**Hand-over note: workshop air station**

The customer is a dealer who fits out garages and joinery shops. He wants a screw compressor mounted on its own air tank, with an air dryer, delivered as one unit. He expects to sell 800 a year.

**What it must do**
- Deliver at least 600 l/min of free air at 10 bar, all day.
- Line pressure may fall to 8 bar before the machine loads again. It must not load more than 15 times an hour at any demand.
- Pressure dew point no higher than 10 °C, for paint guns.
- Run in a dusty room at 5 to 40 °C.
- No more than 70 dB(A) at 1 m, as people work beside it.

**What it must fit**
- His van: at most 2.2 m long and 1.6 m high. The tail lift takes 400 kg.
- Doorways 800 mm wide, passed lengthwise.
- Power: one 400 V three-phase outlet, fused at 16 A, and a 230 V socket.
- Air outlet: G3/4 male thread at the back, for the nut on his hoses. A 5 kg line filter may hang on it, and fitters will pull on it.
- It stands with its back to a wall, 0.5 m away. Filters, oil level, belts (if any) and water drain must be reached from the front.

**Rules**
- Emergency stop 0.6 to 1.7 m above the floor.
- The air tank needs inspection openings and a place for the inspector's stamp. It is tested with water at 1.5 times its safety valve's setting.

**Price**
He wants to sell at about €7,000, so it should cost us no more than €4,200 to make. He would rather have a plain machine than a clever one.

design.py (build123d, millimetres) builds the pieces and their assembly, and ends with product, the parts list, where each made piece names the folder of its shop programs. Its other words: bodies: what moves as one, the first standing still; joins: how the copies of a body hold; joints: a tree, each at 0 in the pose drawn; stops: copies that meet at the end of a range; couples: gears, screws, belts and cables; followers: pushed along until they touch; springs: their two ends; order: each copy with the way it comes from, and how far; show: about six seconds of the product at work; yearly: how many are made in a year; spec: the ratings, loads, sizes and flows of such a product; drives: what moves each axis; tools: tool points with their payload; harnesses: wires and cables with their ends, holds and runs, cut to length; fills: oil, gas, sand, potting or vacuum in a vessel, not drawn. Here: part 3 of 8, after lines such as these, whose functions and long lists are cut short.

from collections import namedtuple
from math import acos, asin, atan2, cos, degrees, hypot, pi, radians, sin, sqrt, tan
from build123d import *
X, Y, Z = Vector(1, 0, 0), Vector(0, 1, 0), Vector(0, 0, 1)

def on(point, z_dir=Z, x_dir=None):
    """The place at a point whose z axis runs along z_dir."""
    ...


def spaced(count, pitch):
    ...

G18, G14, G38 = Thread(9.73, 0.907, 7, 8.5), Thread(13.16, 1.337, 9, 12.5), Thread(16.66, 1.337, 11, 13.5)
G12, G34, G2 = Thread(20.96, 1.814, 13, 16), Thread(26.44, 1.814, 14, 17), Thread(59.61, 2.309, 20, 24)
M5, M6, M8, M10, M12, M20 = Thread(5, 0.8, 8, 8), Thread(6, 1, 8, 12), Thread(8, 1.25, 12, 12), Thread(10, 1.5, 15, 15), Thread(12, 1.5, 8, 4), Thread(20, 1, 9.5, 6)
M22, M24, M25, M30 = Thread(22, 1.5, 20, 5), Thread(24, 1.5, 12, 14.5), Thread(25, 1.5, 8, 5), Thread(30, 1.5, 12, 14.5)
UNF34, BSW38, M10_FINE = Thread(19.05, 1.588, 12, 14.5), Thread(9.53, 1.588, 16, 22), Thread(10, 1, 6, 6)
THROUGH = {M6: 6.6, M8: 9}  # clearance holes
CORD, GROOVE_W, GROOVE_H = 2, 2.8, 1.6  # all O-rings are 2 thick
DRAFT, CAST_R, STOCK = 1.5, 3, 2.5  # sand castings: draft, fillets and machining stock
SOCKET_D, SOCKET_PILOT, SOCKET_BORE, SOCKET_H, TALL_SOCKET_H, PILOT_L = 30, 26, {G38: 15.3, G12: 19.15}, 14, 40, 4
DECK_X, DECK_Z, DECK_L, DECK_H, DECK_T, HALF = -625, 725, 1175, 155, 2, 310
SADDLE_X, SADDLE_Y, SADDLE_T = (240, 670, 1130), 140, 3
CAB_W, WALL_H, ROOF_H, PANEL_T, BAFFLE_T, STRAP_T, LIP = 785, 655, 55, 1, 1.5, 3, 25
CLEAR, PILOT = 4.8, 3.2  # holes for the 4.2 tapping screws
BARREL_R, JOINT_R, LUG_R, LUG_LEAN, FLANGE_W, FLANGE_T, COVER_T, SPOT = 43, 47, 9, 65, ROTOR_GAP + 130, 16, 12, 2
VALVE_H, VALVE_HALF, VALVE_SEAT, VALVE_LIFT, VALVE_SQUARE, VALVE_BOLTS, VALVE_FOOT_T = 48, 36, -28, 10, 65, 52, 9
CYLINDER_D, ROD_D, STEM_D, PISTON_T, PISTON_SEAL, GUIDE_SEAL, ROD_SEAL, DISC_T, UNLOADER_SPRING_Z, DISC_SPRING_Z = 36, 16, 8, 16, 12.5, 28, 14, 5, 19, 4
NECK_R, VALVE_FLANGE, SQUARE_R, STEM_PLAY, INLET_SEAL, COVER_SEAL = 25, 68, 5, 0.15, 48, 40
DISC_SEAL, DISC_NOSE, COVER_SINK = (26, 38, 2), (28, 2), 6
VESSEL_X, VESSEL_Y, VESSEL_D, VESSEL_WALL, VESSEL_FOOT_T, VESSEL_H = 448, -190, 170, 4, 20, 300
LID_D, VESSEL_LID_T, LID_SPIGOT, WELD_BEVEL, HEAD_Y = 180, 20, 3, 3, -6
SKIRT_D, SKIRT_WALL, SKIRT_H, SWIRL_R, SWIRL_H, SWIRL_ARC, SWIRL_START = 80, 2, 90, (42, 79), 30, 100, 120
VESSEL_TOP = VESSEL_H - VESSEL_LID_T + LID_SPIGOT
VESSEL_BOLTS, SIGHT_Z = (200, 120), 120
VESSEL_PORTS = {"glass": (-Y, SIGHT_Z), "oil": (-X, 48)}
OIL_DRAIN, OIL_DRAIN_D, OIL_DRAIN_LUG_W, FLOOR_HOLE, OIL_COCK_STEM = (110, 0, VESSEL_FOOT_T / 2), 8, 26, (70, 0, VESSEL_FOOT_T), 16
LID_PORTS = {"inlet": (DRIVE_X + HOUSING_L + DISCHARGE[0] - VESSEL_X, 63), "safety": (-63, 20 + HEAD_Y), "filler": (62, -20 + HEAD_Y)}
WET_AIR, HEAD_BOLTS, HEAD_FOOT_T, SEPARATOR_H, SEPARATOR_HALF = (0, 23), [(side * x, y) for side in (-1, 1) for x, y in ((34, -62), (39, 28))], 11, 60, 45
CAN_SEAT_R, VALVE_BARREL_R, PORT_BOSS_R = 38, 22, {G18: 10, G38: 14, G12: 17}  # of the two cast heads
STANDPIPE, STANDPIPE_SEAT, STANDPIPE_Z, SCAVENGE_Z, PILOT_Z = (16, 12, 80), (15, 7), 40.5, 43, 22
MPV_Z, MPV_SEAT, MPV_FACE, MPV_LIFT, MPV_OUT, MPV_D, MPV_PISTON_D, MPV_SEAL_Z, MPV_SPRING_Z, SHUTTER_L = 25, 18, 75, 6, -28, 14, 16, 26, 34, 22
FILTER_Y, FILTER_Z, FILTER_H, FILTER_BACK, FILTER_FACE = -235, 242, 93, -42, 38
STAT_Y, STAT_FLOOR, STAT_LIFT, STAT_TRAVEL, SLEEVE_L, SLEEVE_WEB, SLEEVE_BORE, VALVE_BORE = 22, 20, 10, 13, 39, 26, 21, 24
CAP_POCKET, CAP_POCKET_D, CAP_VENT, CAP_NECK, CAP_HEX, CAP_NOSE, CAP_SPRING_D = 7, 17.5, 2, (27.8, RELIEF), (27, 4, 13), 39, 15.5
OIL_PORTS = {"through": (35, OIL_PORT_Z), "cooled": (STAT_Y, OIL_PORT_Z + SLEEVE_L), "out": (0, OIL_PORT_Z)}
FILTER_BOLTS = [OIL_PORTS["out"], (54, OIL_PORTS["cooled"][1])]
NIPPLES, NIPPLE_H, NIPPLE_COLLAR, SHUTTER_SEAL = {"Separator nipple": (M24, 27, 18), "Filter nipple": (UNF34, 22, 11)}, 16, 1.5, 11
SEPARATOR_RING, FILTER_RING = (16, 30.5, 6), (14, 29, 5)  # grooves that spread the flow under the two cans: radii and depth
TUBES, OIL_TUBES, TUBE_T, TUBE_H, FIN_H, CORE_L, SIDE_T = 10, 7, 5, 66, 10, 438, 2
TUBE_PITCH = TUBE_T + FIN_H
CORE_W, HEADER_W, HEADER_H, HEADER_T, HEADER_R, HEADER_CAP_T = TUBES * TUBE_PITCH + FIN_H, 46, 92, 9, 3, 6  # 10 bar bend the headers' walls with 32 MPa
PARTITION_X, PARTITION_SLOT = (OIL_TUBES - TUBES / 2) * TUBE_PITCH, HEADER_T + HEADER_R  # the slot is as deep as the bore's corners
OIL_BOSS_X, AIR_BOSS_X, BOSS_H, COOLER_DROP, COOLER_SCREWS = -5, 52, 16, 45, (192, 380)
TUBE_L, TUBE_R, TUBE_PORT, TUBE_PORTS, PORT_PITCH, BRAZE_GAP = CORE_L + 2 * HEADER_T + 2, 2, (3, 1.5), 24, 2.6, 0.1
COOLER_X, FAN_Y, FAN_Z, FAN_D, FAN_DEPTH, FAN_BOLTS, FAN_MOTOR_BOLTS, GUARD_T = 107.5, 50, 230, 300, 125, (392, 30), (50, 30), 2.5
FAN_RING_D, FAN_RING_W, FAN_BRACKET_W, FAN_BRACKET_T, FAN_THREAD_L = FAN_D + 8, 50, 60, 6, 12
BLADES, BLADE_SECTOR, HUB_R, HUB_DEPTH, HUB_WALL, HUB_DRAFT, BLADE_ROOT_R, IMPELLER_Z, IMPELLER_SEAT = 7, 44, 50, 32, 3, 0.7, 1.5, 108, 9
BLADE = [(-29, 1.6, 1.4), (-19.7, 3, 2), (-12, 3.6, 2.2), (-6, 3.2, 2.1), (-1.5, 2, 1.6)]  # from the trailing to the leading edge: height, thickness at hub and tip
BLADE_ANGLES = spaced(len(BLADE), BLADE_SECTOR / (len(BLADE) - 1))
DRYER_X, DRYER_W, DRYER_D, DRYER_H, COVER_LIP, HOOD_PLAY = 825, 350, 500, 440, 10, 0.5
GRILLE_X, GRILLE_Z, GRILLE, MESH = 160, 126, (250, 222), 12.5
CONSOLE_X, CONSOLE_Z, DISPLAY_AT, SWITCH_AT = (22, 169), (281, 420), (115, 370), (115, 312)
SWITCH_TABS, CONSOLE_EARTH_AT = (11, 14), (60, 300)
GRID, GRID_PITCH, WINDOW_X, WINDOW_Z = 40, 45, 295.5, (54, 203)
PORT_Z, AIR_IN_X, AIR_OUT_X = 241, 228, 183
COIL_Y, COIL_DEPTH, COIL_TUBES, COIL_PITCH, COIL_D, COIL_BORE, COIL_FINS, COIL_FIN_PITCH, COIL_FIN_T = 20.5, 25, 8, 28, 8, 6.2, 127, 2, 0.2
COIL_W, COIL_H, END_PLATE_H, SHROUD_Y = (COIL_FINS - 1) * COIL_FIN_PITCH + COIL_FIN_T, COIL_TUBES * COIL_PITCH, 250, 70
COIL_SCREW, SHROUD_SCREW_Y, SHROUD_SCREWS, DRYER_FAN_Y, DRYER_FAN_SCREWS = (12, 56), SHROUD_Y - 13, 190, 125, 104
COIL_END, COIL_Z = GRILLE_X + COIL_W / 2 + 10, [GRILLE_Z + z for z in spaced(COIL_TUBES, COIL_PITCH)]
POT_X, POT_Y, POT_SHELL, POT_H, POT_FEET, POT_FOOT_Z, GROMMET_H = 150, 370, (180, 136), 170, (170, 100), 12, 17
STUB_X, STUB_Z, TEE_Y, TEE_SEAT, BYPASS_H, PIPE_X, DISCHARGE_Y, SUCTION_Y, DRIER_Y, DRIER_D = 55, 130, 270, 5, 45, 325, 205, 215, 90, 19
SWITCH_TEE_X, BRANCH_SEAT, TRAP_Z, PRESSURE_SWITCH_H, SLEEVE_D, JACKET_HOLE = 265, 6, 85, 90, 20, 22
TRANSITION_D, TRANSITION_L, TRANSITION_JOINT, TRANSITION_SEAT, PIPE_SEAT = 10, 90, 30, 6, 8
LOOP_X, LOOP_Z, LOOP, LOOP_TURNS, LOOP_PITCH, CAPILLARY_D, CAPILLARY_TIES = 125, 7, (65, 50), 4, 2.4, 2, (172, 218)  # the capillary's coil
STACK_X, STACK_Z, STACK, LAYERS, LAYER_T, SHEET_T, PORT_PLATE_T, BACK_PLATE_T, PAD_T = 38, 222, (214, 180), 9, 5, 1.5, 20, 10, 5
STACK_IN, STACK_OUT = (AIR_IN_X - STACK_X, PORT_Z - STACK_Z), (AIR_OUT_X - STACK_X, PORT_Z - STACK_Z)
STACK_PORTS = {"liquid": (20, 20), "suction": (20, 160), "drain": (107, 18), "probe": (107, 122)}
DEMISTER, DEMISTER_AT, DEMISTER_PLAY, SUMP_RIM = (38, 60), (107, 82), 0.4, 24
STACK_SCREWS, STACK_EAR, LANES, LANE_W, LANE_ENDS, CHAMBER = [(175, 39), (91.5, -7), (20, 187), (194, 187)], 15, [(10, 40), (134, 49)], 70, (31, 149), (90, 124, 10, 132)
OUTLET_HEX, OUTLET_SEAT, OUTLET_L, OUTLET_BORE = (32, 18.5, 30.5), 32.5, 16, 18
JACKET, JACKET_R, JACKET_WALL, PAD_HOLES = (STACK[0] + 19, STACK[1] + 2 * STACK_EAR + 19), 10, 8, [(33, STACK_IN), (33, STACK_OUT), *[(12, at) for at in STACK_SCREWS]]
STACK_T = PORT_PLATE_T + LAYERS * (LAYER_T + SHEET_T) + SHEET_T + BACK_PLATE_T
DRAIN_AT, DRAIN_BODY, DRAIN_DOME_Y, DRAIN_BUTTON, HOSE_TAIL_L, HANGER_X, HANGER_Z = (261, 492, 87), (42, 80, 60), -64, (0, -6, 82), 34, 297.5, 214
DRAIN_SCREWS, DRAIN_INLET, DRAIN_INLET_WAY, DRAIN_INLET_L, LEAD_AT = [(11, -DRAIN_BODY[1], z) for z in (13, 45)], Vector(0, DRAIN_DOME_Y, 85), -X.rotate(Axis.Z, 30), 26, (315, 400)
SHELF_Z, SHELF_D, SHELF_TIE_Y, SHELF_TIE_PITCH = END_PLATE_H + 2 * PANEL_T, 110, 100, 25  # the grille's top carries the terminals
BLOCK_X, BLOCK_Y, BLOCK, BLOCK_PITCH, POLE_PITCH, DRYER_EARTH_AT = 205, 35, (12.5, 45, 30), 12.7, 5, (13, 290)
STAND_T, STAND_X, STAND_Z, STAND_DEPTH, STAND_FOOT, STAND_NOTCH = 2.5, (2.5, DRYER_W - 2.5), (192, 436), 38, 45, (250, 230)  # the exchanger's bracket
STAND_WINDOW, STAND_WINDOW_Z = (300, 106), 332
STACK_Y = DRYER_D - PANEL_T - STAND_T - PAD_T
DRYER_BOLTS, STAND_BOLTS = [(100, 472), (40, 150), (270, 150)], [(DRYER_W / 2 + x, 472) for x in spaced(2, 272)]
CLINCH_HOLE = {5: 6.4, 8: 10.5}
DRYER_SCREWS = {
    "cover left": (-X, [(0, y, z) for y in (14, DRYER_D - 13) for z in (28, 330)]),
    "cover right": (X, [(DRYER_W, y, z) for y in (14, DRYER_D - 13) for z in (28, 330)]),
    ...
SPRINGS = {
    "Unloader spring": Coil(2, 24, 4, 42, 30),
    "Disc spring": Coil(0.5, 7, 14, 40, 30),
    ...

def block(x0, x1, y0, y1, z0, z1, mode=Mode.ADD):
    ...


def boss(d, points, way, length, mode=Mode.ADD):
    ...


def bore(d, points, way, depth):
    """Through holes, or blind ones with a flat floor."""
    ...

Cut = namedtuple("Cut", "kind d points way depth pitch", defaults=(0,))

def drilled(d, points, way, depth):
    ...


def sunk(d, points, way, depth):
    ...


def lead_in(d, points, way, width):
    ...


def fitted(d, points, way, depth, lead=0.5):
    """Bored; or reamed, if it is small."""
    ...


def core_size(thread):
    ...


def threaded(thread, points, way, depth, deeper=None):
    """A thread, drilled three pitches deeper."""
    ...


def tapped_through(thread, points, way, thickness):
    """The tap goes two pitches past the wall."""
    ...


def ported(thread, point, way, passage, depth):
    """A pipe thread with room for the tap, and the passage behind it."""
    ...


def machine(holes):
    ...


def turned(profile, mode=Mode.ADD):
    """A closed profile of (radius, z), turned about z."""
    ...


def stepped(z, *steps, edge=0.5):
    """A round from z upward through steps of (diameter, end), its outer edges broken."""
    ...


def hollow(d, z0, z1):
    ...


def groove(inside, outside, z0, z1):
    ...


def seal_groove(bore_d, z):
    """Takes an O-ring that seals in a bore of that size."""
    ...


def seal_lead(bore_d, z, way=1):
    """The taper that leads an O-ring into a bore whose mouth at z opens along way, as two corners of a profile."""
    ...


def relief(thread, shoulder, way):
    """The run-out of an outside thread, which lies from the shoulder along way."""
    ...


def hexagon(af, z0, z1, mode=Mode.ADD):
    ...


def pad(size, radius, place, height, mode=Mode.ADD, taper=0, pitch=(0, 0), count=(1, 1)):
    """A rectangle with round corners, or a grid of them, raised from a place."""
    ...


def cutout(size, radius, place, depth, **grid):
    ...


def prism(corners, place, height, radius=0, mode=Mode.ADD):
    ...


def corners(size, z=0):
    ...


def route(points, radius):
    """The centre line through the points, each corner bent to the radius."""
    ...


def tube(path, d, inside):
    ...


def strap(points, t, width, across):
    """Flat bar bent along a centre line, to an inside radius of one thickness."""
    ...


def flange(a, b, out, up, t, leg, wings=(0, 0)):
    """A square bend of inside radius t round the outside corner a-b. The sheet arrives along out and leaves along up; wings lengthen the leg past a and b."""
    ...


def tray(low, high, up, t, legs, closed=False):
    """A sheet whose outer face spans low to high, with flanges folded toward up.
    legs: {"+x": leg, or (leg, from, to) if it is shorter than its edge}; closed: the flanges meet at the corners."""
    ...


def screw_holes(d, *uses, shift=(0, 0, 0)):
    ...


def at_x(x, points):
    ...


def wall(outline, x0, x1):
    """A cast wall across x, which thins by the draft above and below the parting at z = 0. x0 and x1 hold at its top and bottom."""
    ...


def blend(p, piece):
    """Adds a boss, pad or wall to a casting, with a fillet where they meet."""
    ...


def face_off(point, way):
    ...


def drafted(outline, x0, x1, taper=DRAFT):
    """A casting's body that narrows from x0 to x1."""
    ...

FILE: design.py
def make_inlet_disc():
    """Checks the backflow at a stop with its rubber face, which is buttoned over the nose. While it is shut, the scavenge line feeds the rotors."""
    (neck, rim, t), (nose, length) = DISC_SEAL, DISC_NOSE
    with BuildPart() as p:
        stepped(VALVE_SEAT - length, (nose, VALVE_SEAT), (neck, VALVE_SEAT + t), (rim + 1, VALVE_SEAT + DISC_T), (STEM_D - STEM_PLAY, DISC_SPRING_Z), edge=0.3)
    return p.part


def make_spring(coil):
    with BuildPart() as p:
        stepped(0, (coil.outer, coil.fitted), edge=0)
        hollow(coil.outer - 2 * coil.wire, 0, coil.fitted)
    return p.part


# ======== Oil vessel, separator head and filter head

SHELL_PORTS = [cut for way, z in VESSEL_PORTS.values() for cut in sunk(SOCKET_PILOT + 0.5, [way * (VESSEL_D / 2) + Z * z], -way, 2 * VESSEL_WALL)]


def make_vessel_shell():
    """Both ends are bevelled for welds through the whole wall; the foot's is also welded from inside, before the lid goes on."""
    with BuildPart() as p:
        stepped(VESSEL_FOOT_T, (VESSEL_D, VESSEL_TOP), edge=WELD_BEVEL)
        hollow(VESSEL_D - 2 * VESSEL_WALL, 0, VESSEL_H)
        machine(SHELL_PORTS)
    return p.part


VESSEL_FOOT_HOLES = [*drilled(10, corners(VESSEL_BOLTS, VESSEL_FOOT_T), -Z, VESSEL_FOOT_T + 1), *drilled(OIL_DRAIN_D, [FLOOR_HOLE], -Z, FLOOR_HOLE[2] - OIL_DRAIN[2] - 1)]
OIL_DRAIN_PORT = ported(G14, OIL_DRAIN, -X, OIL_DRAIN_D, OIL_DRAIN[0] - FLOOR_HOLE[0] + 5)  # runs under the floor, so that water and sludge leave first


def vessel_foot_blank():
    """With four ears, and a lug for the drain cock."""
    with BuildPart() as p:
        with BuildSketch():
            Circle(VESSEL_D / 2 + 6)
            for x, y, _ in corners(VESSEL_BOLTS)[:2]:
                SlotCenterPoint((0, 0), (x, y), 24)
            Rectangle(OIL_DRAIN[0] + STOCK, OIL_DRAIN_LUG_W, align=(Align.MIN, Align.CENTER))
        extrude(amount=VESSEL_FOOT_T)
    return p.part


def make_vessel_foot():
    """As thick as the lid, so that 10 bar bend the seam with no more than 60 MPa."""
    with BuildPart() as p:
        add(vessel_foot_blank())
        cutout((OIL_DRAIN_LUG_W, VESSEL_FOOT_T), 0, on(OIL_DRAIN, X), STOCK)
        machine(VESSEL_FOOT_HOLES + OIL_DRAIN_PORT)
    return p.part


LID_HOLES = [
    *tapped_through(G34, [(*LID_PORTS["inlet"], 0)], -Z, VESSEL_LID_T),
    *tapped_through(G12, [(*LID_PORTS[name], 0) for name in ("safety", "filler")], -Z, VESSEL_LID_T),
    *drilled(MPV_D, [(WET_AIR[0], WET_AIR[1] + HEAD_Y, 0)], -Z, VESSEL_LID_T + 1),
    *threaded(M8, [(x, y + HEAD_Y, 0) for x, y in HEAD_BOLTS], -Z, 11),
]


def make_vessel_lid():
    """Origin in the middle of its top face; the spigot centres it in the shell."""
    with BuildPart() as p:
        stepped(-VESSEL_LID_T, (VESSEL_D - 2 * VESSEL_WALL - 0.8, LID_SPIGOT - VESSEL_LID_T), (LID_D, 0))
        machine(LID_HOLES)
    return p.part


def make_deflector():
    """A floor under the inlet, between skirt and shell, with a wall at its back: it sends the jet round the shell, where the oil runs down. Origin under the lid."""
    (inside, outside), t = SWIRL_R, STRAP_T
    with BuildPart() as p:
        with BuildSketch(Plane.XY.offset(-SWIRL_H)):
            Circle(outside)
            Circle(inside, mode=Mode.SUBTRACT)
            Polygon((0, -2 * t), *[(X * VESSEL_D).rotate(Axis.Z, -SWIRL_ARC * k) for k in (1, 0.5)], (VESSEL_D, -2 * t), align=None, mode=Mode.INTERSECT)
        extrude(amount=t)
        flange(*[(sqrt(r**2 - (2 * t) ** 2), 0, -SWIRL_H) for r in SWIRL_R], Y, Z, t, SWIRL_H)
    return p.part


def make_vessel_skirt():
    """Shuts the outlet off from the inlet: the air sinks round it, turns, and rises inside at 0.3 m/s. Origin under the lid."""
    with BuildPart() as p:
        stepped(-SKIRT_H, (SKIRT_D, 0), edge=0)
        hollow(SKIRT_D - 2 * SKIRT_WALL, -SKIRT_H, 0)
    return p.part


def valve_bore(point, way, depth):
    """The 24 bore of a capped valve: a recess for the cap's O-ring, the thread, and a lead-in."""
    core, (neck, recess) = M30.port + round(2 * M30.pitch), CAP_NECK
    floor = Vector(point) + way * core
    return [*threaded(M30, [point], way, M30.port, core - M30.port), *fitted(neck + 2 * GROOVE_H, [point], way, recess), *fitted(VALVE_BORE, [floor], way, depth - core, 1)]


def arch(radius, centre, foot):
    """The outline of a lying boss, whose sides run down to the foot with their draft."""
    x, z = centre
    half = radius / cos(radians(DRAFT)) + (z - foot) * tan(radians(DRAFT))
    with BuildSketch(mode=Mode.PRIVATE) as outline:
        with BuildLine():
            crown = CenterArc(centre, radius, DRAFT, 180 - 2 * DRAFT)
            Polyline(crown @ 1, (x - half, foot), (x + half, foot), crown @ 0)
        make_face()
    return outline.face()


def separator_head_casting():
    """Drawn from the sand along z: the separator's tower, the valve's barrel and the port bosses stand on a foot with four lugs."""
    low, top, face = -STOCK, SEPARATOR_H + STOCK, SEPARATOR_HALF + STOCK
    with BuildPart() as p:
        add(Rot(0, 0, 90) * Solid.make_cone(CAN_SEAT_R + 0.7, CAN_SEAT_R - 1, top - low, Plane.XY.offset(low)))
        blend(p, Rot(0, 0, 90) * wall(arch(VALVE_BARREL_R, (0, MPV_Z), low), -MPV_FACE - STOCK, 0))
        blend(p, wall(arch(PORT_BOSS_R[G12], (MPV_OUT, MPV_Z), low), -face, 0))
        blend(p, wall(arch(PORT_BOSS_R[G18], (0, SCAVENGE_Z), low), 0, face))
        for x, y in HEAD_BOLTS[2:]:
            with BuildSketch(Plane.XY.offset(low), mode=Mode.PRIVATE) as lugs:
                SlotCenterPoint((0, y), (x, y), 2 * LUG_R)
            blend(p, Solid.extrude_taper(lugs.sketch.face(), Z * (HEAD_FOOT_T + SPOT - low), DRAFT))
    return p.part


SEPARATOR_HOLES = [
    *drilled(THROUGH[M8], [(x, y, 0) for x, y in HEAD_BOLTS], Z, HEAD_FOOT_T + SPOT + 1),
    *drilled(MPV_D, [(*WET_AIR, 0)], Z, SEPARATOR_H),
    *sunk(22, [(*WET_AIR, 0)], Z, GROOVE_H),  # for O-ring 18 x 2
    *sunk(14, [(x, y, HEAD_FOOT_T + SPOT + CAST_R) for x, y in HEAD_BOLTS], -Z, SPOT + CAST_R),
    *sunk(core_size(M24), [(0, 0, SEPARATOR_H)], -Z, SEPARATOR_H - STANDPIPE_Z),
    Cut("tap", M24.d, [(0, 0, SEPARATOR_H)], -Z, M24.port, M24.pitch),
    *drilled(MPV_D, [(0, 0, SEPARATOR_H)], -Z, SEPARATOR_H - MPV_Z + MPV_D / 2),
    *fitted(STANDPIPE_SEAT[0], [(0, 0, STANDPIPE_Z)], -Z, STANDPIPE_SEAT[1] + 1, 0),
    *drilled(MPV_D, [(0, -MPV_FACE, MPV_Z)], Y, MPV_FACE - 2),
    *valve_bore((0, -MPV_FACE, MPV_Z), Y, MPV_FACE - MPV_SEAT),
    *lead_in(MPV_D, [(0, -MPV_SEAT, MPV_Z)], Y, 1.5),  # the shutter's seat
    *ported(G12, (-SEPARATOR_HALF, MPV_OUT, MPV_Z), X, 12, SEPARATOR_HALF - 8),
    *ported(G18, (SEPARATOR_HALF, 0, SCAVENGE_Z), -X, 5, SEPARATOR_HALF - 10),
    *ported(G18, (SEPARATOR_HALF, 0, PILOT_Z), -X, 6, SEPARATOR_HALF - 5),
]


def make_separator_head():
    """Carries the spin-on separator and houses the minimum pressure valve. Origin on the lid, under the separator."""
    inside, outside, depth = SEPARATOR_RING
    with BuildPart() as p:
        add(separator_head_casting())
        face_off((0, 0, 0), -Z)
        face_off((0, 0, SEPARATOR_H), Z)
        face_off((0, -MPV_FACE, 0), -Y)
        for side, y, reach in ((-1, MPV_OUT, PORT_BOSS_R[G12] + 2), (1, 0, PORT_BOSS_R[G18] + 2)):
            block(*sorted((side * SEPARATOR_HALF, side * (SEPARATOR_HALF + 10))), y - reach, y + reach, 0, SEPARATOR_H, Mode.SUBTRACT)
        groove(2 * inside, 2 * outside, SEPARATOR_H - depth, SEPARATOR_H)
        machine(SEPARATOR_HOLES)
    return p.part


def make_nipple(thread, collar, inside):
    """The stud of a spin-on cartridge; it is run in to its collar with two nuts, and locked with compound."""
    with BuildPart() as p:
        stepped(-thread.stud, (thread.d, 0), (collar, NIPPLE_COLLAR), (thread.d, NIPPLE_H), edge=0.3)
        relief(thread, 0, -1)
        relief(thread, NIPPLE_COLLAR, 1)
        hollow(inside, -thread.stud, NIPPLE_H)
    return p.part


def make_standpipe():
    """Dry air leaves inside it; the separated oil runs down outside. Origin on its shoulder."""
    (outside, inside, height), (seat, depth) = STANDPIPE, STANDPIPE_SEAT
    with BuildPart() as p:
        stepped(-depth, (seat + 0.05, 0), (outside, height), edge=0.2)
        hollow(inside, -depth, height)
    return p.part


def make_pressure_valve_piston():
    """Little wider than the seat: it lifts at 4.9 bar, and keeps 4 bar in the vessel whatever the receiver holds. z from the seat."""
    with BuildPart() as p:
        stepped(4, (MPV_PISTON_D - 0.05, MPV_SPRING_Z), (10, MPV_FACE + CAP_POCKET - MPV_SEAT - MPV_LIFT))
        seal_groove(MPV_PISTON_D, MPV_SEAL_Z)
        hollow(STEM_D, 4, SHUTTER_L + SPRINGS["Shutter spring"].fitted)
    return p.part


def make_shutter():
    """Keeps the receiver's air from flowing back; its O-ring closes on the seat's cone. z from the seat."""
    with BuildPart() as p:
        stepped(-3.2, (MPV_D - 0.6, -CORD), (SHUTTER_SEAL, 0), (20, 4), (STEM_D - STEM_PLAY, SHUTTER_L), edge=0.3)
    return p.part


def valve_cap(start, *nose):
    """Its O-ring lies on the neck, under the flange."""
    (neck, recess), (af, flange, top) = CAP_NECK, CAP_HEX
    stepped(start, *nose, (M30.d, -recess), (neck, 0), (38, flange))
    hexagon(af, flange, top)


def make_pressure_valve_cap():
    """Its nose is the piston's cylinder, and the spring's room behind is vented."""
    cylinder, room = MPV_PISTON_D / 2, CAP_SPRING_D / 2
    with BuildPart() as p:
        valve_cap(-CAP_NOSE, (VALVE_BORE - 0.2, -M30.stud))
        turned([(0, CAP_POCKET), (room, CAP_POCKET), (room, -M30.stud), (cylinder, -M30.stud), *seal_lead(MPV_PISTON_D, -CAP_NOSE, -1), (0, -CAP_NOSE)], Mode.SUBTRACT)
        hollow(CAP_VENT, CAP_POCKET, CAP_HEX[2])
    return p.part


def make_thermostat_cap():
    with BuildPart() as p:
        valve_cap(-M30.stud)
        hollow(CAP_POCKET_D, -M30.stud, CAP_POCKET)
    return p.part


def filter_head_casting():
    """Parted at x = 0, through the axes of filter and thermostat; solid, with its stock."""
    low, top, back, face = -STOCK, FILTER_H + STOCK, FILTER_BACK - STOCK, FILTER_FACE + STOCK

    def port_bar(a, b):
        with BuildSketch(mode=Mode.PRIVATE) as outline:
            SlotCenterPoint((Vector(a) + Vector(b)) / 2, b, 2 * PORT_BOSS_R[G38] + 2)
        return outline.face()

    with BuildPart(mode=Mode.PRIVATE) as barrel:
        turned([(0, 7), (VALVE_BARREL_R - 8, 7.5), (VALVE_BARREL_R, 19), (VALVE_BARREL_R, top + 2), (0, top + 2)])
    with BuildPart() as p:
        turned([(0, low - 2), (CAN_SEAT_R, low - 2), (CAN_SEAT_R, 16), (0, 23)])
        fillet(p.edges().filter_by(GeomType.CIRCLE).sort_by(Axis.Z)[-1], CAST_R + 1)
        lower = port_bar(OIL_PORTS["out"], OIL_PORTS["through"])
        blend(p, drafted(lower, 0, back) + drafted(lower, 0, face))
        blend(p, Pos(0, STAT_Y, 0) * barrel.part)
        blend(p, drafted(port_bar(OIL_PORTS["cooled"], FILTER_BOLTS[1]), 0, back))
        for lean in (-DRAFT, DRAFT):
            face_off((0, 0, low - 1), -Z.rotate(Axis.Y, lean))
            face_off((0, 0, top + 1), Z.rotate(Axis.Y, lean))
    return p.part


FILTER_HOLES = [
    *ported(UNF34, (0, 0, 0), Z, 11, OIL_PORTS["out"][1] + 4),
    *drilled(12, [(0, STAT_Y, 0)], Z, STAT_FLOOR + 1),
    *valve_bore((0, STAT_Y, FILTER_H), -Z, FILTER_H - STAT_FLOOR),
    # the way from the vessel to the cooler grazes the thermostat's bore: that window is the bypass
    *ported(G38, (FILTER_FACE, *OIL_PORTS["through"]), -X, 9.5, FILTER_FACE - FILTER_BACK - G38.port),
    *threaded(G38, [(FILTER_BACK, *OIL_PORTS["through"])], X, G38.port, round(2 * G38.pitch)),
    *ported(G38, (FILTER_BACK, *OIL_PORTS["cooled"]), X, 9.5, -FILTER_BACK - 8),
    *ported(G38, (FILTER_FACE, *OIL_PORTS["out"]), -X, 9.5, FILTER_FACE - 2),
    *threaded(M8, at_x(FILTER_BACK, FILTER_BOLTS), X, 17),
]

def make_filter_head():
    """Houses the thermostat and carries the oil filter under it. Origin on the filter's seat."""
    inside, outside, depth = FILTER_RING
    with BuildPart() as p:
        add(filter_head_casting())
        for place, way in (((0, 0, 0), -Z), ((0, 0, FILTER_H), Z), ((FILTER_BACK, 0, 0), -X), ((FILTER_FACE, 0, 0), X)):
            face_off(place, way)
        groove(2 * inside, 2 * outside, 0, depth)
        machine(FILTER_HOLES)
    return p.part


SLEEVE_HOLES = drilled(3, [(X * 8.7).rotate(Axis.Z, 45 * k) + Z * SLEEVE_WEB for k in range(8)], -Z, M10_FINE.port + 1)


def make_thermostat_sleeve():
    """Cold, its upper skirt shuts the way from the cooler; hot, its lower skirt shuts the bypass, with travel to spare."""
    with BuildPart() as p:
        stepped(0, (VALVE_BORE - 0.08, SLEEVE_L), edge=0.3)
        hollow(SLEEVE_BORE, 0, SLEEVE_WEB - M10_FINE.port)
        hollow(SLEEVE_BORE, SLEEVE_WEB, SLEEVE_L)
        hollow(M10_FINE.d, 0, SLEEVE_L)  # M10 x 1 for the wax element
        machine(SLEEVE_HOLES)
    return p.part


# ======== Cooler and fan

def header_holes(side):
    return sunk(SOCKET_PILOT + BRAZE_GAP, [(x, side * HEADER_W / 2, -HEADER_H / 2) for x in (OIL_BOSS_X, AIR_BOSS_X)], Z, HEADER_T + HEADER_R)


def make_cooler_header(side):
    """A box section with a slot for each tube, and one across its top for the partition; origin in the middle of the tubes' face. side: -1 front, 1 rear."""
    with BuildPart() as p:
        middle = on((-CORE_W / 2, side * HEADER_W / 2, 0), X)
        pad((HEADER_W, HEADER_H), HEADER_R, middle, CORE_W)
        cutout((HEADER_W - 2 * HEADER_T, HEADER_H - 2 * HEADER_T), HEADER_R, middle, CORE_W)
        cutout((TUBE_T + BRAZE_GAP, TUBE_H + BRAZE_GAP), TUBE_R + BRAZE_GAP / 2, on((0, 0, 0), Y * side), HEADER_T, pitch=(TUBE_PITCH, 0), count=(TUBES, 1))
        cutout((HEADER_CAP_T + BRAZE_GAP, HEADER_W), 0, on((PARTITION_X, side * HEADER_W / 2, HEADER_H / 2), -Z), PARTITION_SLOT)
        machine(header_holes(side))
    return p.part


def make_header_cap():
    """Shuts a header's end, flush with it."""
    with BuildPart() as p:
        pad([s - 2 * HEADER_T - BRAZE_GAP for s in (HEADER_W, HEADER_H)], HEADER_R, on((-HEADER_CAP_T / 2, 0, 0), X), HEADER_CAP_T)
    return p.part


def make_header_partition():
    """Parts a header's oil from its air. It drops through the slot and hangs by its shoulders; its head shows from outside that it is home."""
    head, tongue, top = HEADER_W / 2, (HEADER_W - BRAZE_GAP) / 2 - HEADER_T, HEADER_H / 2
    shoulder, tip = top - PARTITION_SLOT, HEADER_T + BRAZE_GAP / 2 - top
    half = [(tongue, tip), (tongue, shoulder), (head, shoulder), (head, top)]
    with BuildPart() as p:
        with BuildSketch(Plane.YZ):
            Polygon(*half, *[(-y, z) for y, z in half[::-1]], align=None)
            fillet(vertices().filter_by(lambda v: abs(v.Y - shoulder) > 1), HEADER_R)
        extrude(amount=HEADER_CAP_T / 2, both=True)
    return p.part


def make_cooler_tube():
    """A multi-port extrusion."""
    with BuildPart() as p:
        pad((TUBE_T, TUBE_H), TUBE_R, on((0, -TUBE_L / 2, 0), Y), TUBE_L)
        cutout(TUBE_PORT, 0, on((0, -TUBE_L / 2, 0), Y), TUBE_L, pitch=(0, PORT_PITCH), count=(1, TUBE_PORTS))
    return p.part


def make_folded_fin(t, pitch, height, count, length):
    """Walls at x = 0, pitch and so on, joined by flat crests, the first on top."""
    left, right = [], []
    for k in range(count):
        a, b = k * pitch - t / 2, k * pitch + t / 2
        if k % 2 == 0:
            left += [(a, t if k else 0), (a, height)]
            right += [(b, 0), (b, height - t)]
        else:
            left += [(b, height), (b, t if k < count - 1 else 0)]
            right += [(a, height - t), (a, 0)]
    with BuildPart() as p:
        prism(left + right[::-1], on((0, length, 0), -Y), length)
    return p.part


def make_cooler_side():
    """Origin in the middle of the core's side."""
    with BuildPart() as p:
        tray((0, -CORE_L / 2 + 1, -TUBE_H / 2), (0, CORE_L / 2 - 1, COOLER_DROP + SIDE_T), X, SIDE_T, {"+z": 24})
        bore(CLEAR, [((COOLER_SCREWS[0] - CORE_W) / 2, s * COOLER_SCREWS[1] / 2, COOLER_DROP) for s in (-1, 1)], Z, SIDE_T)
    return p.part


def twisted(sections, angles, inside, outside):
    """A loft through radial sections, each with its lower and upper side at the inside and at the outside."""
    return Solid.make_loft([Rot(0, 0, angle) * Wire.make_polygon([(inside, 0, a), (outside, 0, c), (outside, 0, d), (inside, 0, b)]) for angle, (a, b, c, d) in zip(angles, sections)])


def under_blades(outside):
    """What lies under the mould's parting, which runs through each blade and drops to the next."""
    sections, half = [(-3 * HUB_DEPTH, z, -3 * HUB_DEPTH, z) for z, _, _ in BLADE], BLADE_SECTOR / 2
    tooth = twisted(sections, BLADE_ANGLES, HUB_R - 10, outside), twisted((sections[-1], sections[0]), (half, 360 / BLADES - half), HUB_R - 10, outside)
    return Part() + [turn * solid for turn in PolarLocations(0, BLADES).local_locations for solid in tooth]


def blade_section(z, hub, tip):
    """Along a blade, in x and z. Both its sides run into the hub on a radius."""
    r, drawn_in = BLADE_ROOT_R, HUB_DRAFT * (z + HUB_DEPTH) / (HUB_DEPTH + HUB_WALL)
    root, end = HUB_R - 0.1 + r, FAN_D / 2 + 5
    with BuildLine(Plane.XZ, mode=Mode.PRIVATE) as section:
        upper = CenterArc((root - drawn_in, z + hub / 2 + r), r, 180, 90)
        lower = CenterArc((root - HUB_DRAFT + drawn_in, z - hub / 2 - r), r, 180, -90)
        Polyline(upper @ 1, (end, z + tip / 2), (end, z - tip / 2), lower @ 1)
        Polyline(upper @ 0, upper @ 0 - X * 5, lower @ 0 - X * 5, lower @ 0)
    return Wire(section.line.edges())


def make_impeller():
    """Origin on the axis, inside the hub's disc. Turning about z, it blows toward -z."""
    draft, inner, below = HUB_DRAFT, HUB_R - HUB_WALL, under_blades(HUB_R + 10)
    with BuildPart() as above:  # the hub's draft starts from the parting, both ways
        turned([(0, HUB_WALL), (HUB_R - draft, HUB_WALL), (HUB_R, -HUB_DEPTH), (0, -HUB_DEPTH)])
        fillet(above.edges().group_by(Axis.Z)[-1], 1.5)
        add(below, mode=Mode.SUBTRACT)
    with BuildPart() as blade:
        add(Solid.make_loft([Rot(0, 0, angle) * blade_section(*section) for angle, section in zip(BLADE_ANGLES, BLADE)]))
        Cylinder(FAN_D / 2, FAN_D, mode=Mode.INTERSECT)
    with BuildPart() as p:
        turned([(0, HUB_WALL), (HUB_R, HUB_WALL), (HUB_R - draft, -HUB_DEPTH), (0, -HUB_DEPTH)])
        add(below, mode=Mode.INTERSECT)
        add(above.part)
        turned([(0, HUB_WALL), (inner, HUB_WALL), (inner, 0), (0, 0)])
        with PolarLocations(0, BLADES):
            add(blade.part)
        turned([(0, 0), (inner - draft - 1.5, 0), (inner - draft, -1.5), (inner, -HUB_DEPTH), (0, -HUB_DEPTH)], Mode.SUBTRACT)
        turned([(0, 0), (8, 0), (7.8, -IMPELLER_SEAT), (0, -IMPELLER_SEAT)])
        for place in PolarLocations((inner + 7) / 2, BLADES).local_locations:
            pad((inner - 5, 2), 0, place * on((0, 0, 0), -Z), IMPELLER_SEAT - 1, taper=1)
        in_hub = [edge for edge in p.edges() if all(hypot(v.X, v.Y) < inner and 0.5 - IMPELLER_SEAT < v.Z < 0.5 for v in edge.vertices())]
        fillet([edge for edge in in_hub if edge.is_interior], HUB_WALL / 4)
        with BuildSketch(Plane.XY.offset(-IMPELLER_SEAT)):  # for the 10 shaft with its flat
            Circle(5.12)
            with Locations((5.12, 0)):
                Rectangle(2, 10, mode=Mode.SUBTRACT)
        extrude(amount=IMPELLER_SEAT + HUB_WALL, taper=0.5, mode=Mode.SUBTRACT)
    return p.part


def make_fan_ring():
    with BuildPart() as p:
        stepped(-FAN_RING_W, (FAN_RING_D + 2 * BAFFLE_T, 0), edge=0)
        hollow(FAN_RING_D, -FAN_RING_W, 0)
    return p.part


def make_fan_bracket():
    """With motor and impeller it sways at 75 Hz, well over the fan's 42 turns a second."""
    t, leg, end = FAN_BRACKET_T, FAN_D / 2 + 18, FAN_BOLTS[0] / 2 + 12
    with BuildPart() as p:
        half = [(end, 0, -t / 2), (leg, 0, -t / 2), (leg, 0, -FAN_DEPTH - t / 2)]
        strap([*half, *[(-x, y, z) for x, y, z in half[::-1]]], t, FAN_BRACKET_W, Y)
        bore(8, corners(FAN_BOLTS), -Z, t)
        bore(5.5, corners(FAN_MOTOR_BOLTS, -FAN_DEPTH), -Z, t)
    return p.part


# ======== Dryer

def rear_wall_holes(depth):
    """For the air ports, the exchanger's bolts and the lead's gland."""
    bore(34, [(x, DRYER_D, PORT_Z) for x in (AIR_IN_X, AIR_OUT_X)], -Y, depth)
    bore(THROUGH[M6], [(STACK_X + x, DRYER_D, STACK_Z + z) for x, z in STACK_SCREWS], -Y, depth)
    bore(12.5, [(LEAD_AT[0], DRYER_D, LEAD_AT[1])], -Y, depth)


def make_dryer_chassis():
    t, top = PANEL_T, DRYER_H - 2 * PANEL_T
    with BuildPart() as p:
        tray((3 * t, t, 0), (DRYER_W - 3 * t, DRYER_D, 0), Z, t, {"-y": top, "+y": top})
        for y, inward in ((t, Y), (DRYER_D, -Y)):
            for x, out in ((t, -X), (DRYER_W - t, X)):
                flange((x, y, 4 * t), (x, y, top), out, inward, t, 22)
        # front: condenser and console
        cutout(GRILLE, 1, on((GRILLE_X, t, GRILLE_Z), Y), t)
        block(CONSOLE_X[0] + 8, CONSOLE_X[1] - 8, t, 2 * t, CONSOLE_Z[0], CONSOLE_Z[1] - 22, Mode.SUBTRACT)
        # rear: drain window, grids, air ports
        cutout((GRID + GRID_PITCH - 2, WINDOW_Z[1] - WINDOW_Z[0]), 18, on((WINDOW_X, DRYER_D, sum(WINDOW_Z) / 2), -Y), t)
        cutout((GRID, GRID - 2), 1, on((WINDOW_X, DRYER_D, 29), -Y), t, pitch=(GRID_PITCH, 0), count=(2, 1))
        cutout((GRID, GRID), 1, on((102.5, DRYER_D, 97.5), -Y), t, pitch=(GRID_PITCH, GRID_PITCH), count=(4, 4))
        rear_wall_holes(t)
        bore(4, [(DRYER_W - t, *DRYER_EARTH_AT)], -X, t)
        # floor: the compressor's studs, room for two deck bolts, and its own bolts
        bore(6, [(POT_X + x, POT_Y + y, 0) for x, y, _ in corners(POT_FEET)], Z, t)
        bore(20, [(SADDLE_X[2] - DRYER_X, HALF + y, 0) for y in (-SADDLE_Y, SADDLE_Y)], Z, t)
        bore(6, [(x, y, 0) for x, y in DRYER_BOLTS + STAND_BOLTS], Z, t)
        screw_holes(CLEAR, "drain bracket")
        screw_holes(PILOT, "cover left", "cover right", "console", "coil foot", "fan foot")
    return p.part


def make_dryer_cover():
    """Top and left wall of the hood. Its lips lap the chassis's two walls and the right side."""
    t = PANEL_T
    with BuildPart() as p:
        tray((0, 0, DRYER_H), (DRYER_W + t, DRYER_D + HOOD_PLAY + t, DRYER_H), -Z, t, {"-x": DRYER_H - 1, **dict.fromkeys(("+x", "-y", "+y"), COVER_LIP)}, closed=True)
        screw_holes(CLEAR, "cover left")
    return p.part


def make_dryer_side():
    """Its flange is spot-welded under the cover's top, so that the hood is one U, screwed on at both sides."""
    with BuildPart() as p:  # a piece of its own, as the brake folds no U deeper than wide
        tray((DRYER_W, PANEL_T + HOOD_PLAY, 1), (DRYER_W, DRYER_D, DRYER_H - PANEL_T), -X, PANEL_T, {"+z": (LIP, LIP, DRYER_D - LIP)})
        screw_holes(CLEAR, "cover right")
    return p.part


def make_exchanger_bracket():
    """A flanged frame on two legs, spot-welded inside the rear wall and bolted to the deck through its feet. 300 N on the outlet move it by 0.7."""
    t, back, (left, right), (low, top), (notch_x, notch_z) = STAND_T, DRYER_D - PANEL_T, STAND_X, STAND_Z, STAND_NOTCH
    front, root = back - STAND_DEPTH, back - 2 * t
    with BuildPart() as p:
        tray((left, back, low), (right, back, top), -Y, t, {"-x": STAND_DEPTH, "+x": (STAND_DEPTH, notch_z, top - 2 * t), "+z": 20, "-z": (LIP, left + 3 * t, notch_x)})
        cutout((2 * (right - notch_x), 2 * (notch_z - low)), 5, on((right, back, low), -Y), t)  # room for the drain's hanger
        cutout(STAND_WINDOW, 15, on((DRYER_W / 2, back, STAND_WINDOW_Z), -Y), t)
        for x, inward in ((left, X), (right, -X)):
            block(*sorted((x, x + inward.X * t)), front, root, PANEL_T + 2 * t, notch_z)
            flange((x, front, PANEL_T), (x, root, PANEL_T), -Z, inward, t, STAND_FOOT)
        for _, y, z in DRYER_SCREWS["cover left"][1][2:]:  # room for the hood's screws
            for x in STAND_X:
                cutout((2 * (back - y) + 10, 10), 2, on((x - 3 * t, back, z), X), 6 * t)
        rear_wall_holes(PANEL_T + t)
        bore(6, [(x, y, PANEL_T) for x, y in STAND_BOLTS], Z, t)
    return p.part


def make_dryer_console():
    """Its lower flange rests in the chassis's opening; one screw holds the top."""
    with BuildPart() as p:
        tray((CONSOLE_X[0], 0, CONSOLE_Z[0]), (CONSOLE_X[1], 0, CONSOLE_Z[1]), Y, PANEL_T, {"-z": (10, CONSOLE_X[0] + 8.3, CONSOLE_X[1] - 8.3)})
        cutout((71, 29), 0, on((DISPLAY_AT[0], 0, DISPLAY_AT[1]), Y), PANEL_T)  # 71 x 29 instrument
        cutout((22, 30), 0, on((SWITCH_AT[0], 0, SWITCH_AT[1]), Y), PANEL_T)  # 22 x 30 rocker switch
        bore(4, [(CONSOLE_EARTH_AT[0], 0, CONSOLE_EARTH_AT[1])], Y, PANEL_T)  # flush earth stud
        screw_holes(CLEAR, "console")
    return p.part


def make_dryer_grille():
    half = COIL_W / 2 + 21
    with BuildPart() as p:
        tray((GRILLE_X - half, 2 * PANEL_T, 5), (GRILLE_X + half, 2 * PANEL_T, SHELF_Z), Y, PANEL_T, {"+z": SHELF_D})
        cutout((MESH - 2, MESH - 2), 0, on((GRILLE_X, 2 * PANEL_T, GRILLE_Z), Y), PANEL_T, pitch=(MESH, MESH), count=(20, 18))
        screw_holes(CLEAR, "coil top")
        screw_holes(PILOT, "block", "fuse")
    return p.part


def make_condenser_fins():
    """Plates stacked along z. Their drawn collars take the tubes and, like their short edges, reach the next plate."""
    with BuildPart(mode=Mode.PRIVATE) as gap:
        pad((COIL_DEPTH, COIL_H - 2 * COIL_FIN_T), 0, Pos(0, 0, COIL_FIN_T), COIL_FIN_PITCH - COIL_FIN_T)
        bore(COIL_D + 2 * COIL_FIN_T, [(0, z - GRILLE_Z, 0) for z in COIL_Z], Z, COIL_FIN_PITCH)
    with BuildPart() as p:
        pad((COIL_DEPTH, COIL_H), 0, Pos(), COIL_W)
        add([Pos(0, 0, k * COIL_FIN_PITCH) * gap.part.solid() for k in range(COIL_FINS - 1)], mode=Mode.SUBTRACT)
        bore(COIL_D, [(0, z - GRILLE_Z, 0) for z in COIL_Z], Z, COIL_W)
    return p.part


def make_condenser_end():
    """Origin in the face against the fins, level with the dryer's front, at half height."""
    with BuildPart() as p:
        tray((0, 5, -END_PLATE_H / 2), (0, SHROUD_Y - 2 * PANEL_T, END_PLATE_H / 2), X, PANEL_T, {"-z": 20, "+z": 20})
        bore(COIL_D + 0.2, [(0, COIL_Y, z - GRILLE_Z) for z in COIL_Z], X, PANEL_T)
        bore(PILOT, [(0, SHROUD_SCREW_Y, z) for z in spaced(2, SHROUD_SCREWS)], X, PANEL_T)
        bore(PILOT, [(*COIL_SCREW, -END_PLATE_H / 2)], Z, END_PLATE_H)
    return p.part


def make_condenser_shroud():
    half = COIL_W / 2 + 2 * PANEL_T
    inside = (GRILLE_X - COIL_W / 2 + 0.5, GRILLE_X + COIL_W / 2 - 0.5)
    with BuildPart() as p:
        tray((GRILLE_X - half, SHROUD_Y, GRILLE_Z - COIL_H / 2 - 2), (GRILLE_X + half, SHROUD_Y, GRILLE_Z + COIL_H / 2 + 2), -Y, PANEL_T, {"-x": 22, "+x": 22, "-z": (36, *inside), "+z": (36, *inside)})
        bore(206, [(GRILLE_X, SHROUD_Y, GRILLE_Z)], -Y, PANEL_T)
        screw_holes(CLEAR, "shroud left", "shroud right")
    return p.part


# Refrigerant lines: outside and inside diameter, bend radius, and corners in the dryer
TRANSITION_Y = STACK_Y - STACK_T - TRANSITION_L + PIPE_SEAT
LIQUID_X, LIQUID_Z, SUCTION_Z = STACK_X + STACK_PORTS["liquid"][0], STACK_Z + STACK_PORTS["liquid"][1], STACK_Z + STACK_PORTS["suction"][1]
CAPILLARY_X, LOOP_TOP = POT_X - STUB_X + (SLEEVE_D + CAPILLARY_D) / 2, LOOP_Z + LOOP_TURNS * LOOP_PITCH  # from its coil on the floor it rises along the suction pipe's sleeve
CAPILLARY_LOOPS = [(LOOP_X + x, SUCTION_Y + y, LOOP_Z + (k + rise) * LOOP_PITCH) for k in range(LOOP_TURNS) for x, y, rise in ((0, 0, 0), (0, LOOP[1], 1), (*LOOP, 1), (LOOP[0], 0, 1))]
HAIRPIN_L = COIL_W + 16 + COIL_PITCH / 2
PIPES = {
    "Hairpin": (COIL_D, COIL_BORE, COIL_PITCH / 2, [(x, 0, side * COIL_PITCH / 2) for x, side in ((0, -1), (-HAIRPIN_L, -1), (-HAIRPIN_L, 1), (0, 1))]),
    "Discharge pipe": (6, 4, 15, [(POT_X + STUB_X, TEE_Y - TEE_SEAT, STUB_Z), (POT_X + STUB_X, DISCHARGE_Y, STUB_Z), (SWITCH_TEE_X - BRANCH_SEAT, DISCHARGE_Y, STUB_Z)]),
    "Condenser pipe": (6, 4, 15, [
        (SWITCH_TEE_X, DISCHARGE_Y, STUB_Z - TEE_SEAT), *[(x, DISCHARGE_Y, TRAP_Z) for x in (SWITCH_TEE_X, PIPE_X)], *[(PIPE_X, y, COIL_Z[-1]) for y in (DISCHARGE_Y, COIL_Y)], (COIL_END - 8, COIL_Y, COIL_Z[-1]),
    ]),
    "Liquid pipe": (6, 4, 15, [(COIL_END - 8, COIL_Y, COIL_Z[0]), (PIPE_X, COIL_Y, COIL_Z[0]), (PIPE_X, DRIER_Y + 8, COIL_Z[0])]),
    "Capillary": (CAPILLARY_D, 1, 15, [
        (PIPE_X, DRIER_Y + 92, COIL_Z[0]), (PIPE_X, SUCTION_Y, COIL_Z[0]), (PIPE_X - 40, SUCTION_Y, LOOP_Z), *CAPILLARY_LOOPS, *[(CAPILLARY_X, SUCTION_Y, z) for z in (LOOP_TOP, LIQUID_Z)],
        (CAPILLARY_X, 245, LIQUID_Z), (LIQUID_X, 295, LIQUID_Z), (LIQUID_X, TRANSITION_Y, LIQUID_Z),
    ]),
    "Suction pipe": (8, 6, 20, [(POT_X - STUB_X, TEE_Y - TEE_SEAT, STUB_Z), *[(POT_X - STUB_X, SUCTION_Y, z) for z in (STUB_Z, SUCTION_Z)], (LIQUID_X, 300, SUCTION_Z), (LIQUID_X, TRANSITION_Y, SUCTION_Z)]),
    "Bypass pipe": (6, 4, 15, [(-STUB_X, 0, BRANCH_SEAT), (-STUB_X, 0, BYPASS_H), (-17, 0, BYPASS_H)]),
}


def make_pipe(d, inside, radius, points):
    with BuildPart() as p:
        tube(route(points, radius), d, inside)
    return p.part


def make_drain_hanger():
    wall, seat, top = DRYER_D - PANEL_T - BAFFLE_T / 2, DRAIN_AT[1] - DRAIN_BODY[1] - BAFFLE_T / 2, HANGER_Z + 12
    with BuildPart() as p:
        strap(at_x(HANGER_X, [(wall, HANGER_Z - 9), (wall, top), (seat, top), (seat, DRAIN_AT[2] + 3)]), BAFFLE_T, 70, X)
        bore(5.5, [Vector(DRAIN_AT) + at for at in DRAIN_SCREWS], -Y, BAFFLE_T)
        screw_holes(PILOT, "drain bracket")
    return p.part


# The exchanger is a brazed stack. In the wet frames air rises through the precooler, falls through the evaporator
# and enters the chamber over its sump; it rises through the demister at 0.5 m/s, and the mesh floods at 0.8.
# In the cold frames it falls through the precooler again, beside the refrigerant's lane. The dew point is about 5 C.

def stack_plate(t, holes):
    block(0, STACK[0], 0, STACK[1], 0, t)
    for d, at in holes:
        bore(d, [(*at, 0)], Z, t)


def demister_seat(t):
    cutout([side + DEMISTER_PLAY for side in DEMISTER], 1, Pos(*DEMISTER_AT), t)


REFRIGERANT_HOLES = [(10, STACK_PORTS["liquid"]), (10, STACK_PORTS["suction"])]


def make_wet_frame():
    low, high = LANE_ENDS
    with BuildPart() as p:
        stack_plate(LAYER_T, [(22, STACK_OUT), *REFRIGERANT_HOLES])
        prism([(176, 7), (204, 7), (204, 170), (31, 170), (31, high), (10, high), (10, low), (31, low), (31, SUMP_RIM), (90, SUMP_RIM), (90, 10),
               (124, 10), (124, 132), (90, 132), (90, 42), (80, 42), (80, 142), (134, 142), (134, 39), (176, 39)], Pos(), LAYER_T, 3, Mode.SUBTRACT)
        demister_seat(LAYER_T)
    return p.part


def make_cold_frame():
    """The refrigerant's lane ends close to its fin, so that the parting sheets span no more than 10."""
    (low, high), left, right = LANE_ENDS, LANES[0][0], LANES[0][0] + LANE_W
    with BuildPart() as p:
        stack_plate(LAYER_T, [(22, STACK_IN)])
        prism([(90, 10), (124, 10), (124, 132), (134, 132), (134, 7), (160, 7), (160, 39), (204, 39), (204, 170), (90, 170)], Pos(), LAYER_T, 3, Mode.SUBTRACT)
        with BuildSketch():
            Polygon((left, low), (right, low), (right, high), (left, high), align=None)
            SlotCenterPoint((STACK_PORTS["liquid"][0], STACK[1] / 2), STACK_PORTS["liquid"], 10)
            fillet(vertices().filter_by(lambda v: round(v.Y) in LANE_ENDS), 2)
        extrude(amount=LAYER_T, mode=Mode.SUBTRACT)
        demister_seat(LAYER_T)
    return p.part


def make_parting_sheet():
    left, right, low, high = CHAMBER
    with BuildPart() as p:
        stack_plate(SHEET_T, [(22, STACK_IN), (22, STACK_OUT), *REFRIGERANT_HOLES])
        prism([(left, low), (right, low), (right, high), (left, high)], Pos(), SHEET_T, 3, Mode.SUBTRACT)
        demister_seat(SHEET_T)
    return p.part


PORT_PLATE_HOLES = [
    *tapped_through(G34, [(*STACK_IN, 0), (*STACK_OUT, 0)], Z, PORT_PLATE_T),
    *threaded(M6, [(x, y, 0) for x, y in STACK_SCREWS], Z, 15.5, 1.5),
]
BACK_PLATE_HOLES = [
    *tapped_through(G14, [(*STACK_PORTS[name], BACK_PLATE_T) for name in ("drain", "probe")], -Z, BACK_PLATE_T),
    *drilled(TRANSITION_D + BRAZE_GAP, [(*at, BACK_PLATE_T) for _, at in REFRIGERANT_HOLES], -Z, BACK_PLATE_T + 1),
]


def make_port_plate():
    with BuildPart() as p:
        block(0, STACK[0], -STACK_EAR, STACK[1] + STACK_EAR, 0, PORT_PLATE_T)
        machine(PORT_PLATE_HOLES)
    return p.part


def make_back_plate():
    with BuildPart() as p:
        stack_plate(BACK_PLATE_T, [])
        machine(BACK_PLATE_HOLES)
    return p.part


def make_exchanger_jacket():
    middle = Pos(STACK[0] / 2, STACK[1] / 2, 0)
    with BuildPart() as p:
        pad(JACKET, JACKET_R, middle, STACK_T + JACKET_WALL, taper=1)
        fillet(p.edges().group_by(Axis.Z)[-1], 6)
        pad([s - 2 * JACKET_WALL for s in JACKET], JACKET_R - JACKET_WALL, middle, STACK_T, Mode.SUBTRACT, 1)
        with Locations(*[(*at, STACK_T) for at in STACK_PORTS.values()]):
            Cone(JACKET_HOLE / 2, JACKET_HOLE / 2 + 0.3, JACKET_WALL, align=(Align.CENTER, Align.CENTER, Align.MIN), mode=Mode.SUBTRACT)
    return p.part


def make_exchanger_pad():
    with BuildPart() as p:
        pad(JACKET, JACKET_R, Pos(STACK[0] / 2, STACK[1] / 2, -PAD_T), PAD_T)
        for d, at in PAD_HOLES:
            bore(d, [(*at, 0)], -Z, PAD_T)
    return p.part


def make_outlet_nipple():
    """The air outlet, G3/4 male."""
    (af, start, end), shoulder, tip = OUTLET_HEX, OUTLET_SEAT, OUTLET_SEAT + OUTLET_L
    corner = af / sqrt(3)
    with BuildPart() as p:
        hexagon(af, start, end)
        turned([(0, start), (af / 2 - 0.25, start), (corner, start + 1.6), (corner, end - 1.6), (af / 2 - 0.25, end), (0, end)], Mode.INTERSECT)
        stepped(-G34.stud, (G34.d, 0), (af - 0.5, shoulder), (G34.d, tip))
        relief(G34, 0, -1)
        relief(G34, shoulder, 1)
        hollow(OUTLET_BORE, -G34.stud, tip)
    return p.part


# ======== Bought: fasteners, seals, bearings

ACROSS = {4: 7, 5: 8, 6: 10, 8: 13, 10: 16, 12: 18}


def make_hex_bolt(d, length):
    with BuildPart() as p:
        stepped(-length, (d, 0), edge=0)
        hexagon(ACROSS[d], 0, {4: 2.8, 5: 3.5, 6: 4, 8: 5.3, 10: 6.4, 12: 7.5}[d])
    return p.part


def make_cap_screw(d, length):
    with BuildPart() as p:
        stepped(-length, (d, 0), ({5: 8.5, 6: 10, 8: 13}[d], d))
        hexagon({5: 4, 6: 5, 8: 6}[d], 0.45 * d, d, Mode.SUBTRACT)
    return p.part


def make_pan_screw(d, length, pointed=True):
    r, h = 0.95 * d, (0.83 if pointed else 0.74) * d
    tip = [(0.1 * d, -length), (d / 2, 0.8 * d - length)] if pointed else [(d / 2, -length)]
    with BuildPart() as p:
        turned([(0, -length), *tip, (d / 2, 0), (r, 0), (r, 0.5 * h), (0.62 * r, h), (0, h)])
        for size in ((d, 0.2 * d), (0.2 * d, d)):
            cutout(size, 0, Pos(0, 0, 0.45 * h), h)
    return p.part


def make_hex_tapping_screw(d, length):
    """ISO 7053."""
    with BuildPart() as p:
        turned([(0, -length), (0.1 * d, -length), (d / 2, 0.8 * d - length), (d / 2, 0), (4.4, 0), (4.4, 0.8), (0, 0.8)])
        hexagon(7, 0.8, 4.1)
    return p.part


def make_set_screw(d, length):
    with BuildPart() as p:
        stepped(-length, (d, 0))
        hexagon(d / 2, -d / 2, 0, Mode.SUBTRACT)
    return p.part


def make_nut(d, height, af=None):
    with BuildPart() as p:
        hexagon(af or ACROSS[d], 0, height)
        hollow(d, 0, height)
    return p.part


def make_weld_nut(d, height, af, collar):
    with BuildPart() as p:
        hexagon(af, 0, height)
        boss(collar, [(0, 0, 0)], -Z, 1)
        hollow(d, -1, height)
    return p.part


def make_lock_nut(d, height):
    af, top = ACROSS[d], height + 0.3 * d
    with BuildPart() as p:
        hexagon(af, 0, height)
        turned([(0, height), (0.47 * af, height), (0.4 * af, top), (0, top)])
        hollow(d, 0, top)
    return p.part


def make_clinch_nut(d, shank, body, height):
    with BuildPart() as p:
        stepped(-shank, (CLINCH_HOLE[d], 0), (body, height), edge=0)
        hollow(d, -shank, height)
    return p.part


def make_ring(inside, outside, height):
    """A washer, shim, spacer, standoff or bearing ring."""
    with BuildPart() as p:
        stepped(0, (outside, height), edge=0)
        hollow(inside, 0, height)
    return p.part


def make_inner_ring(bearing):
    with BuildPart() as p:
        stepped(0, (bearing.race, bearing.width), edge=0)
        hollow(bearing.bore, 0, bearing.width)
        machine(lead_in(bearing.bore, [(0, 0, 0)], Z, 0.6) + lead_in(bearing.bore, [(0, 0, bearing.width)], -Z, 0.6))
    return p.part
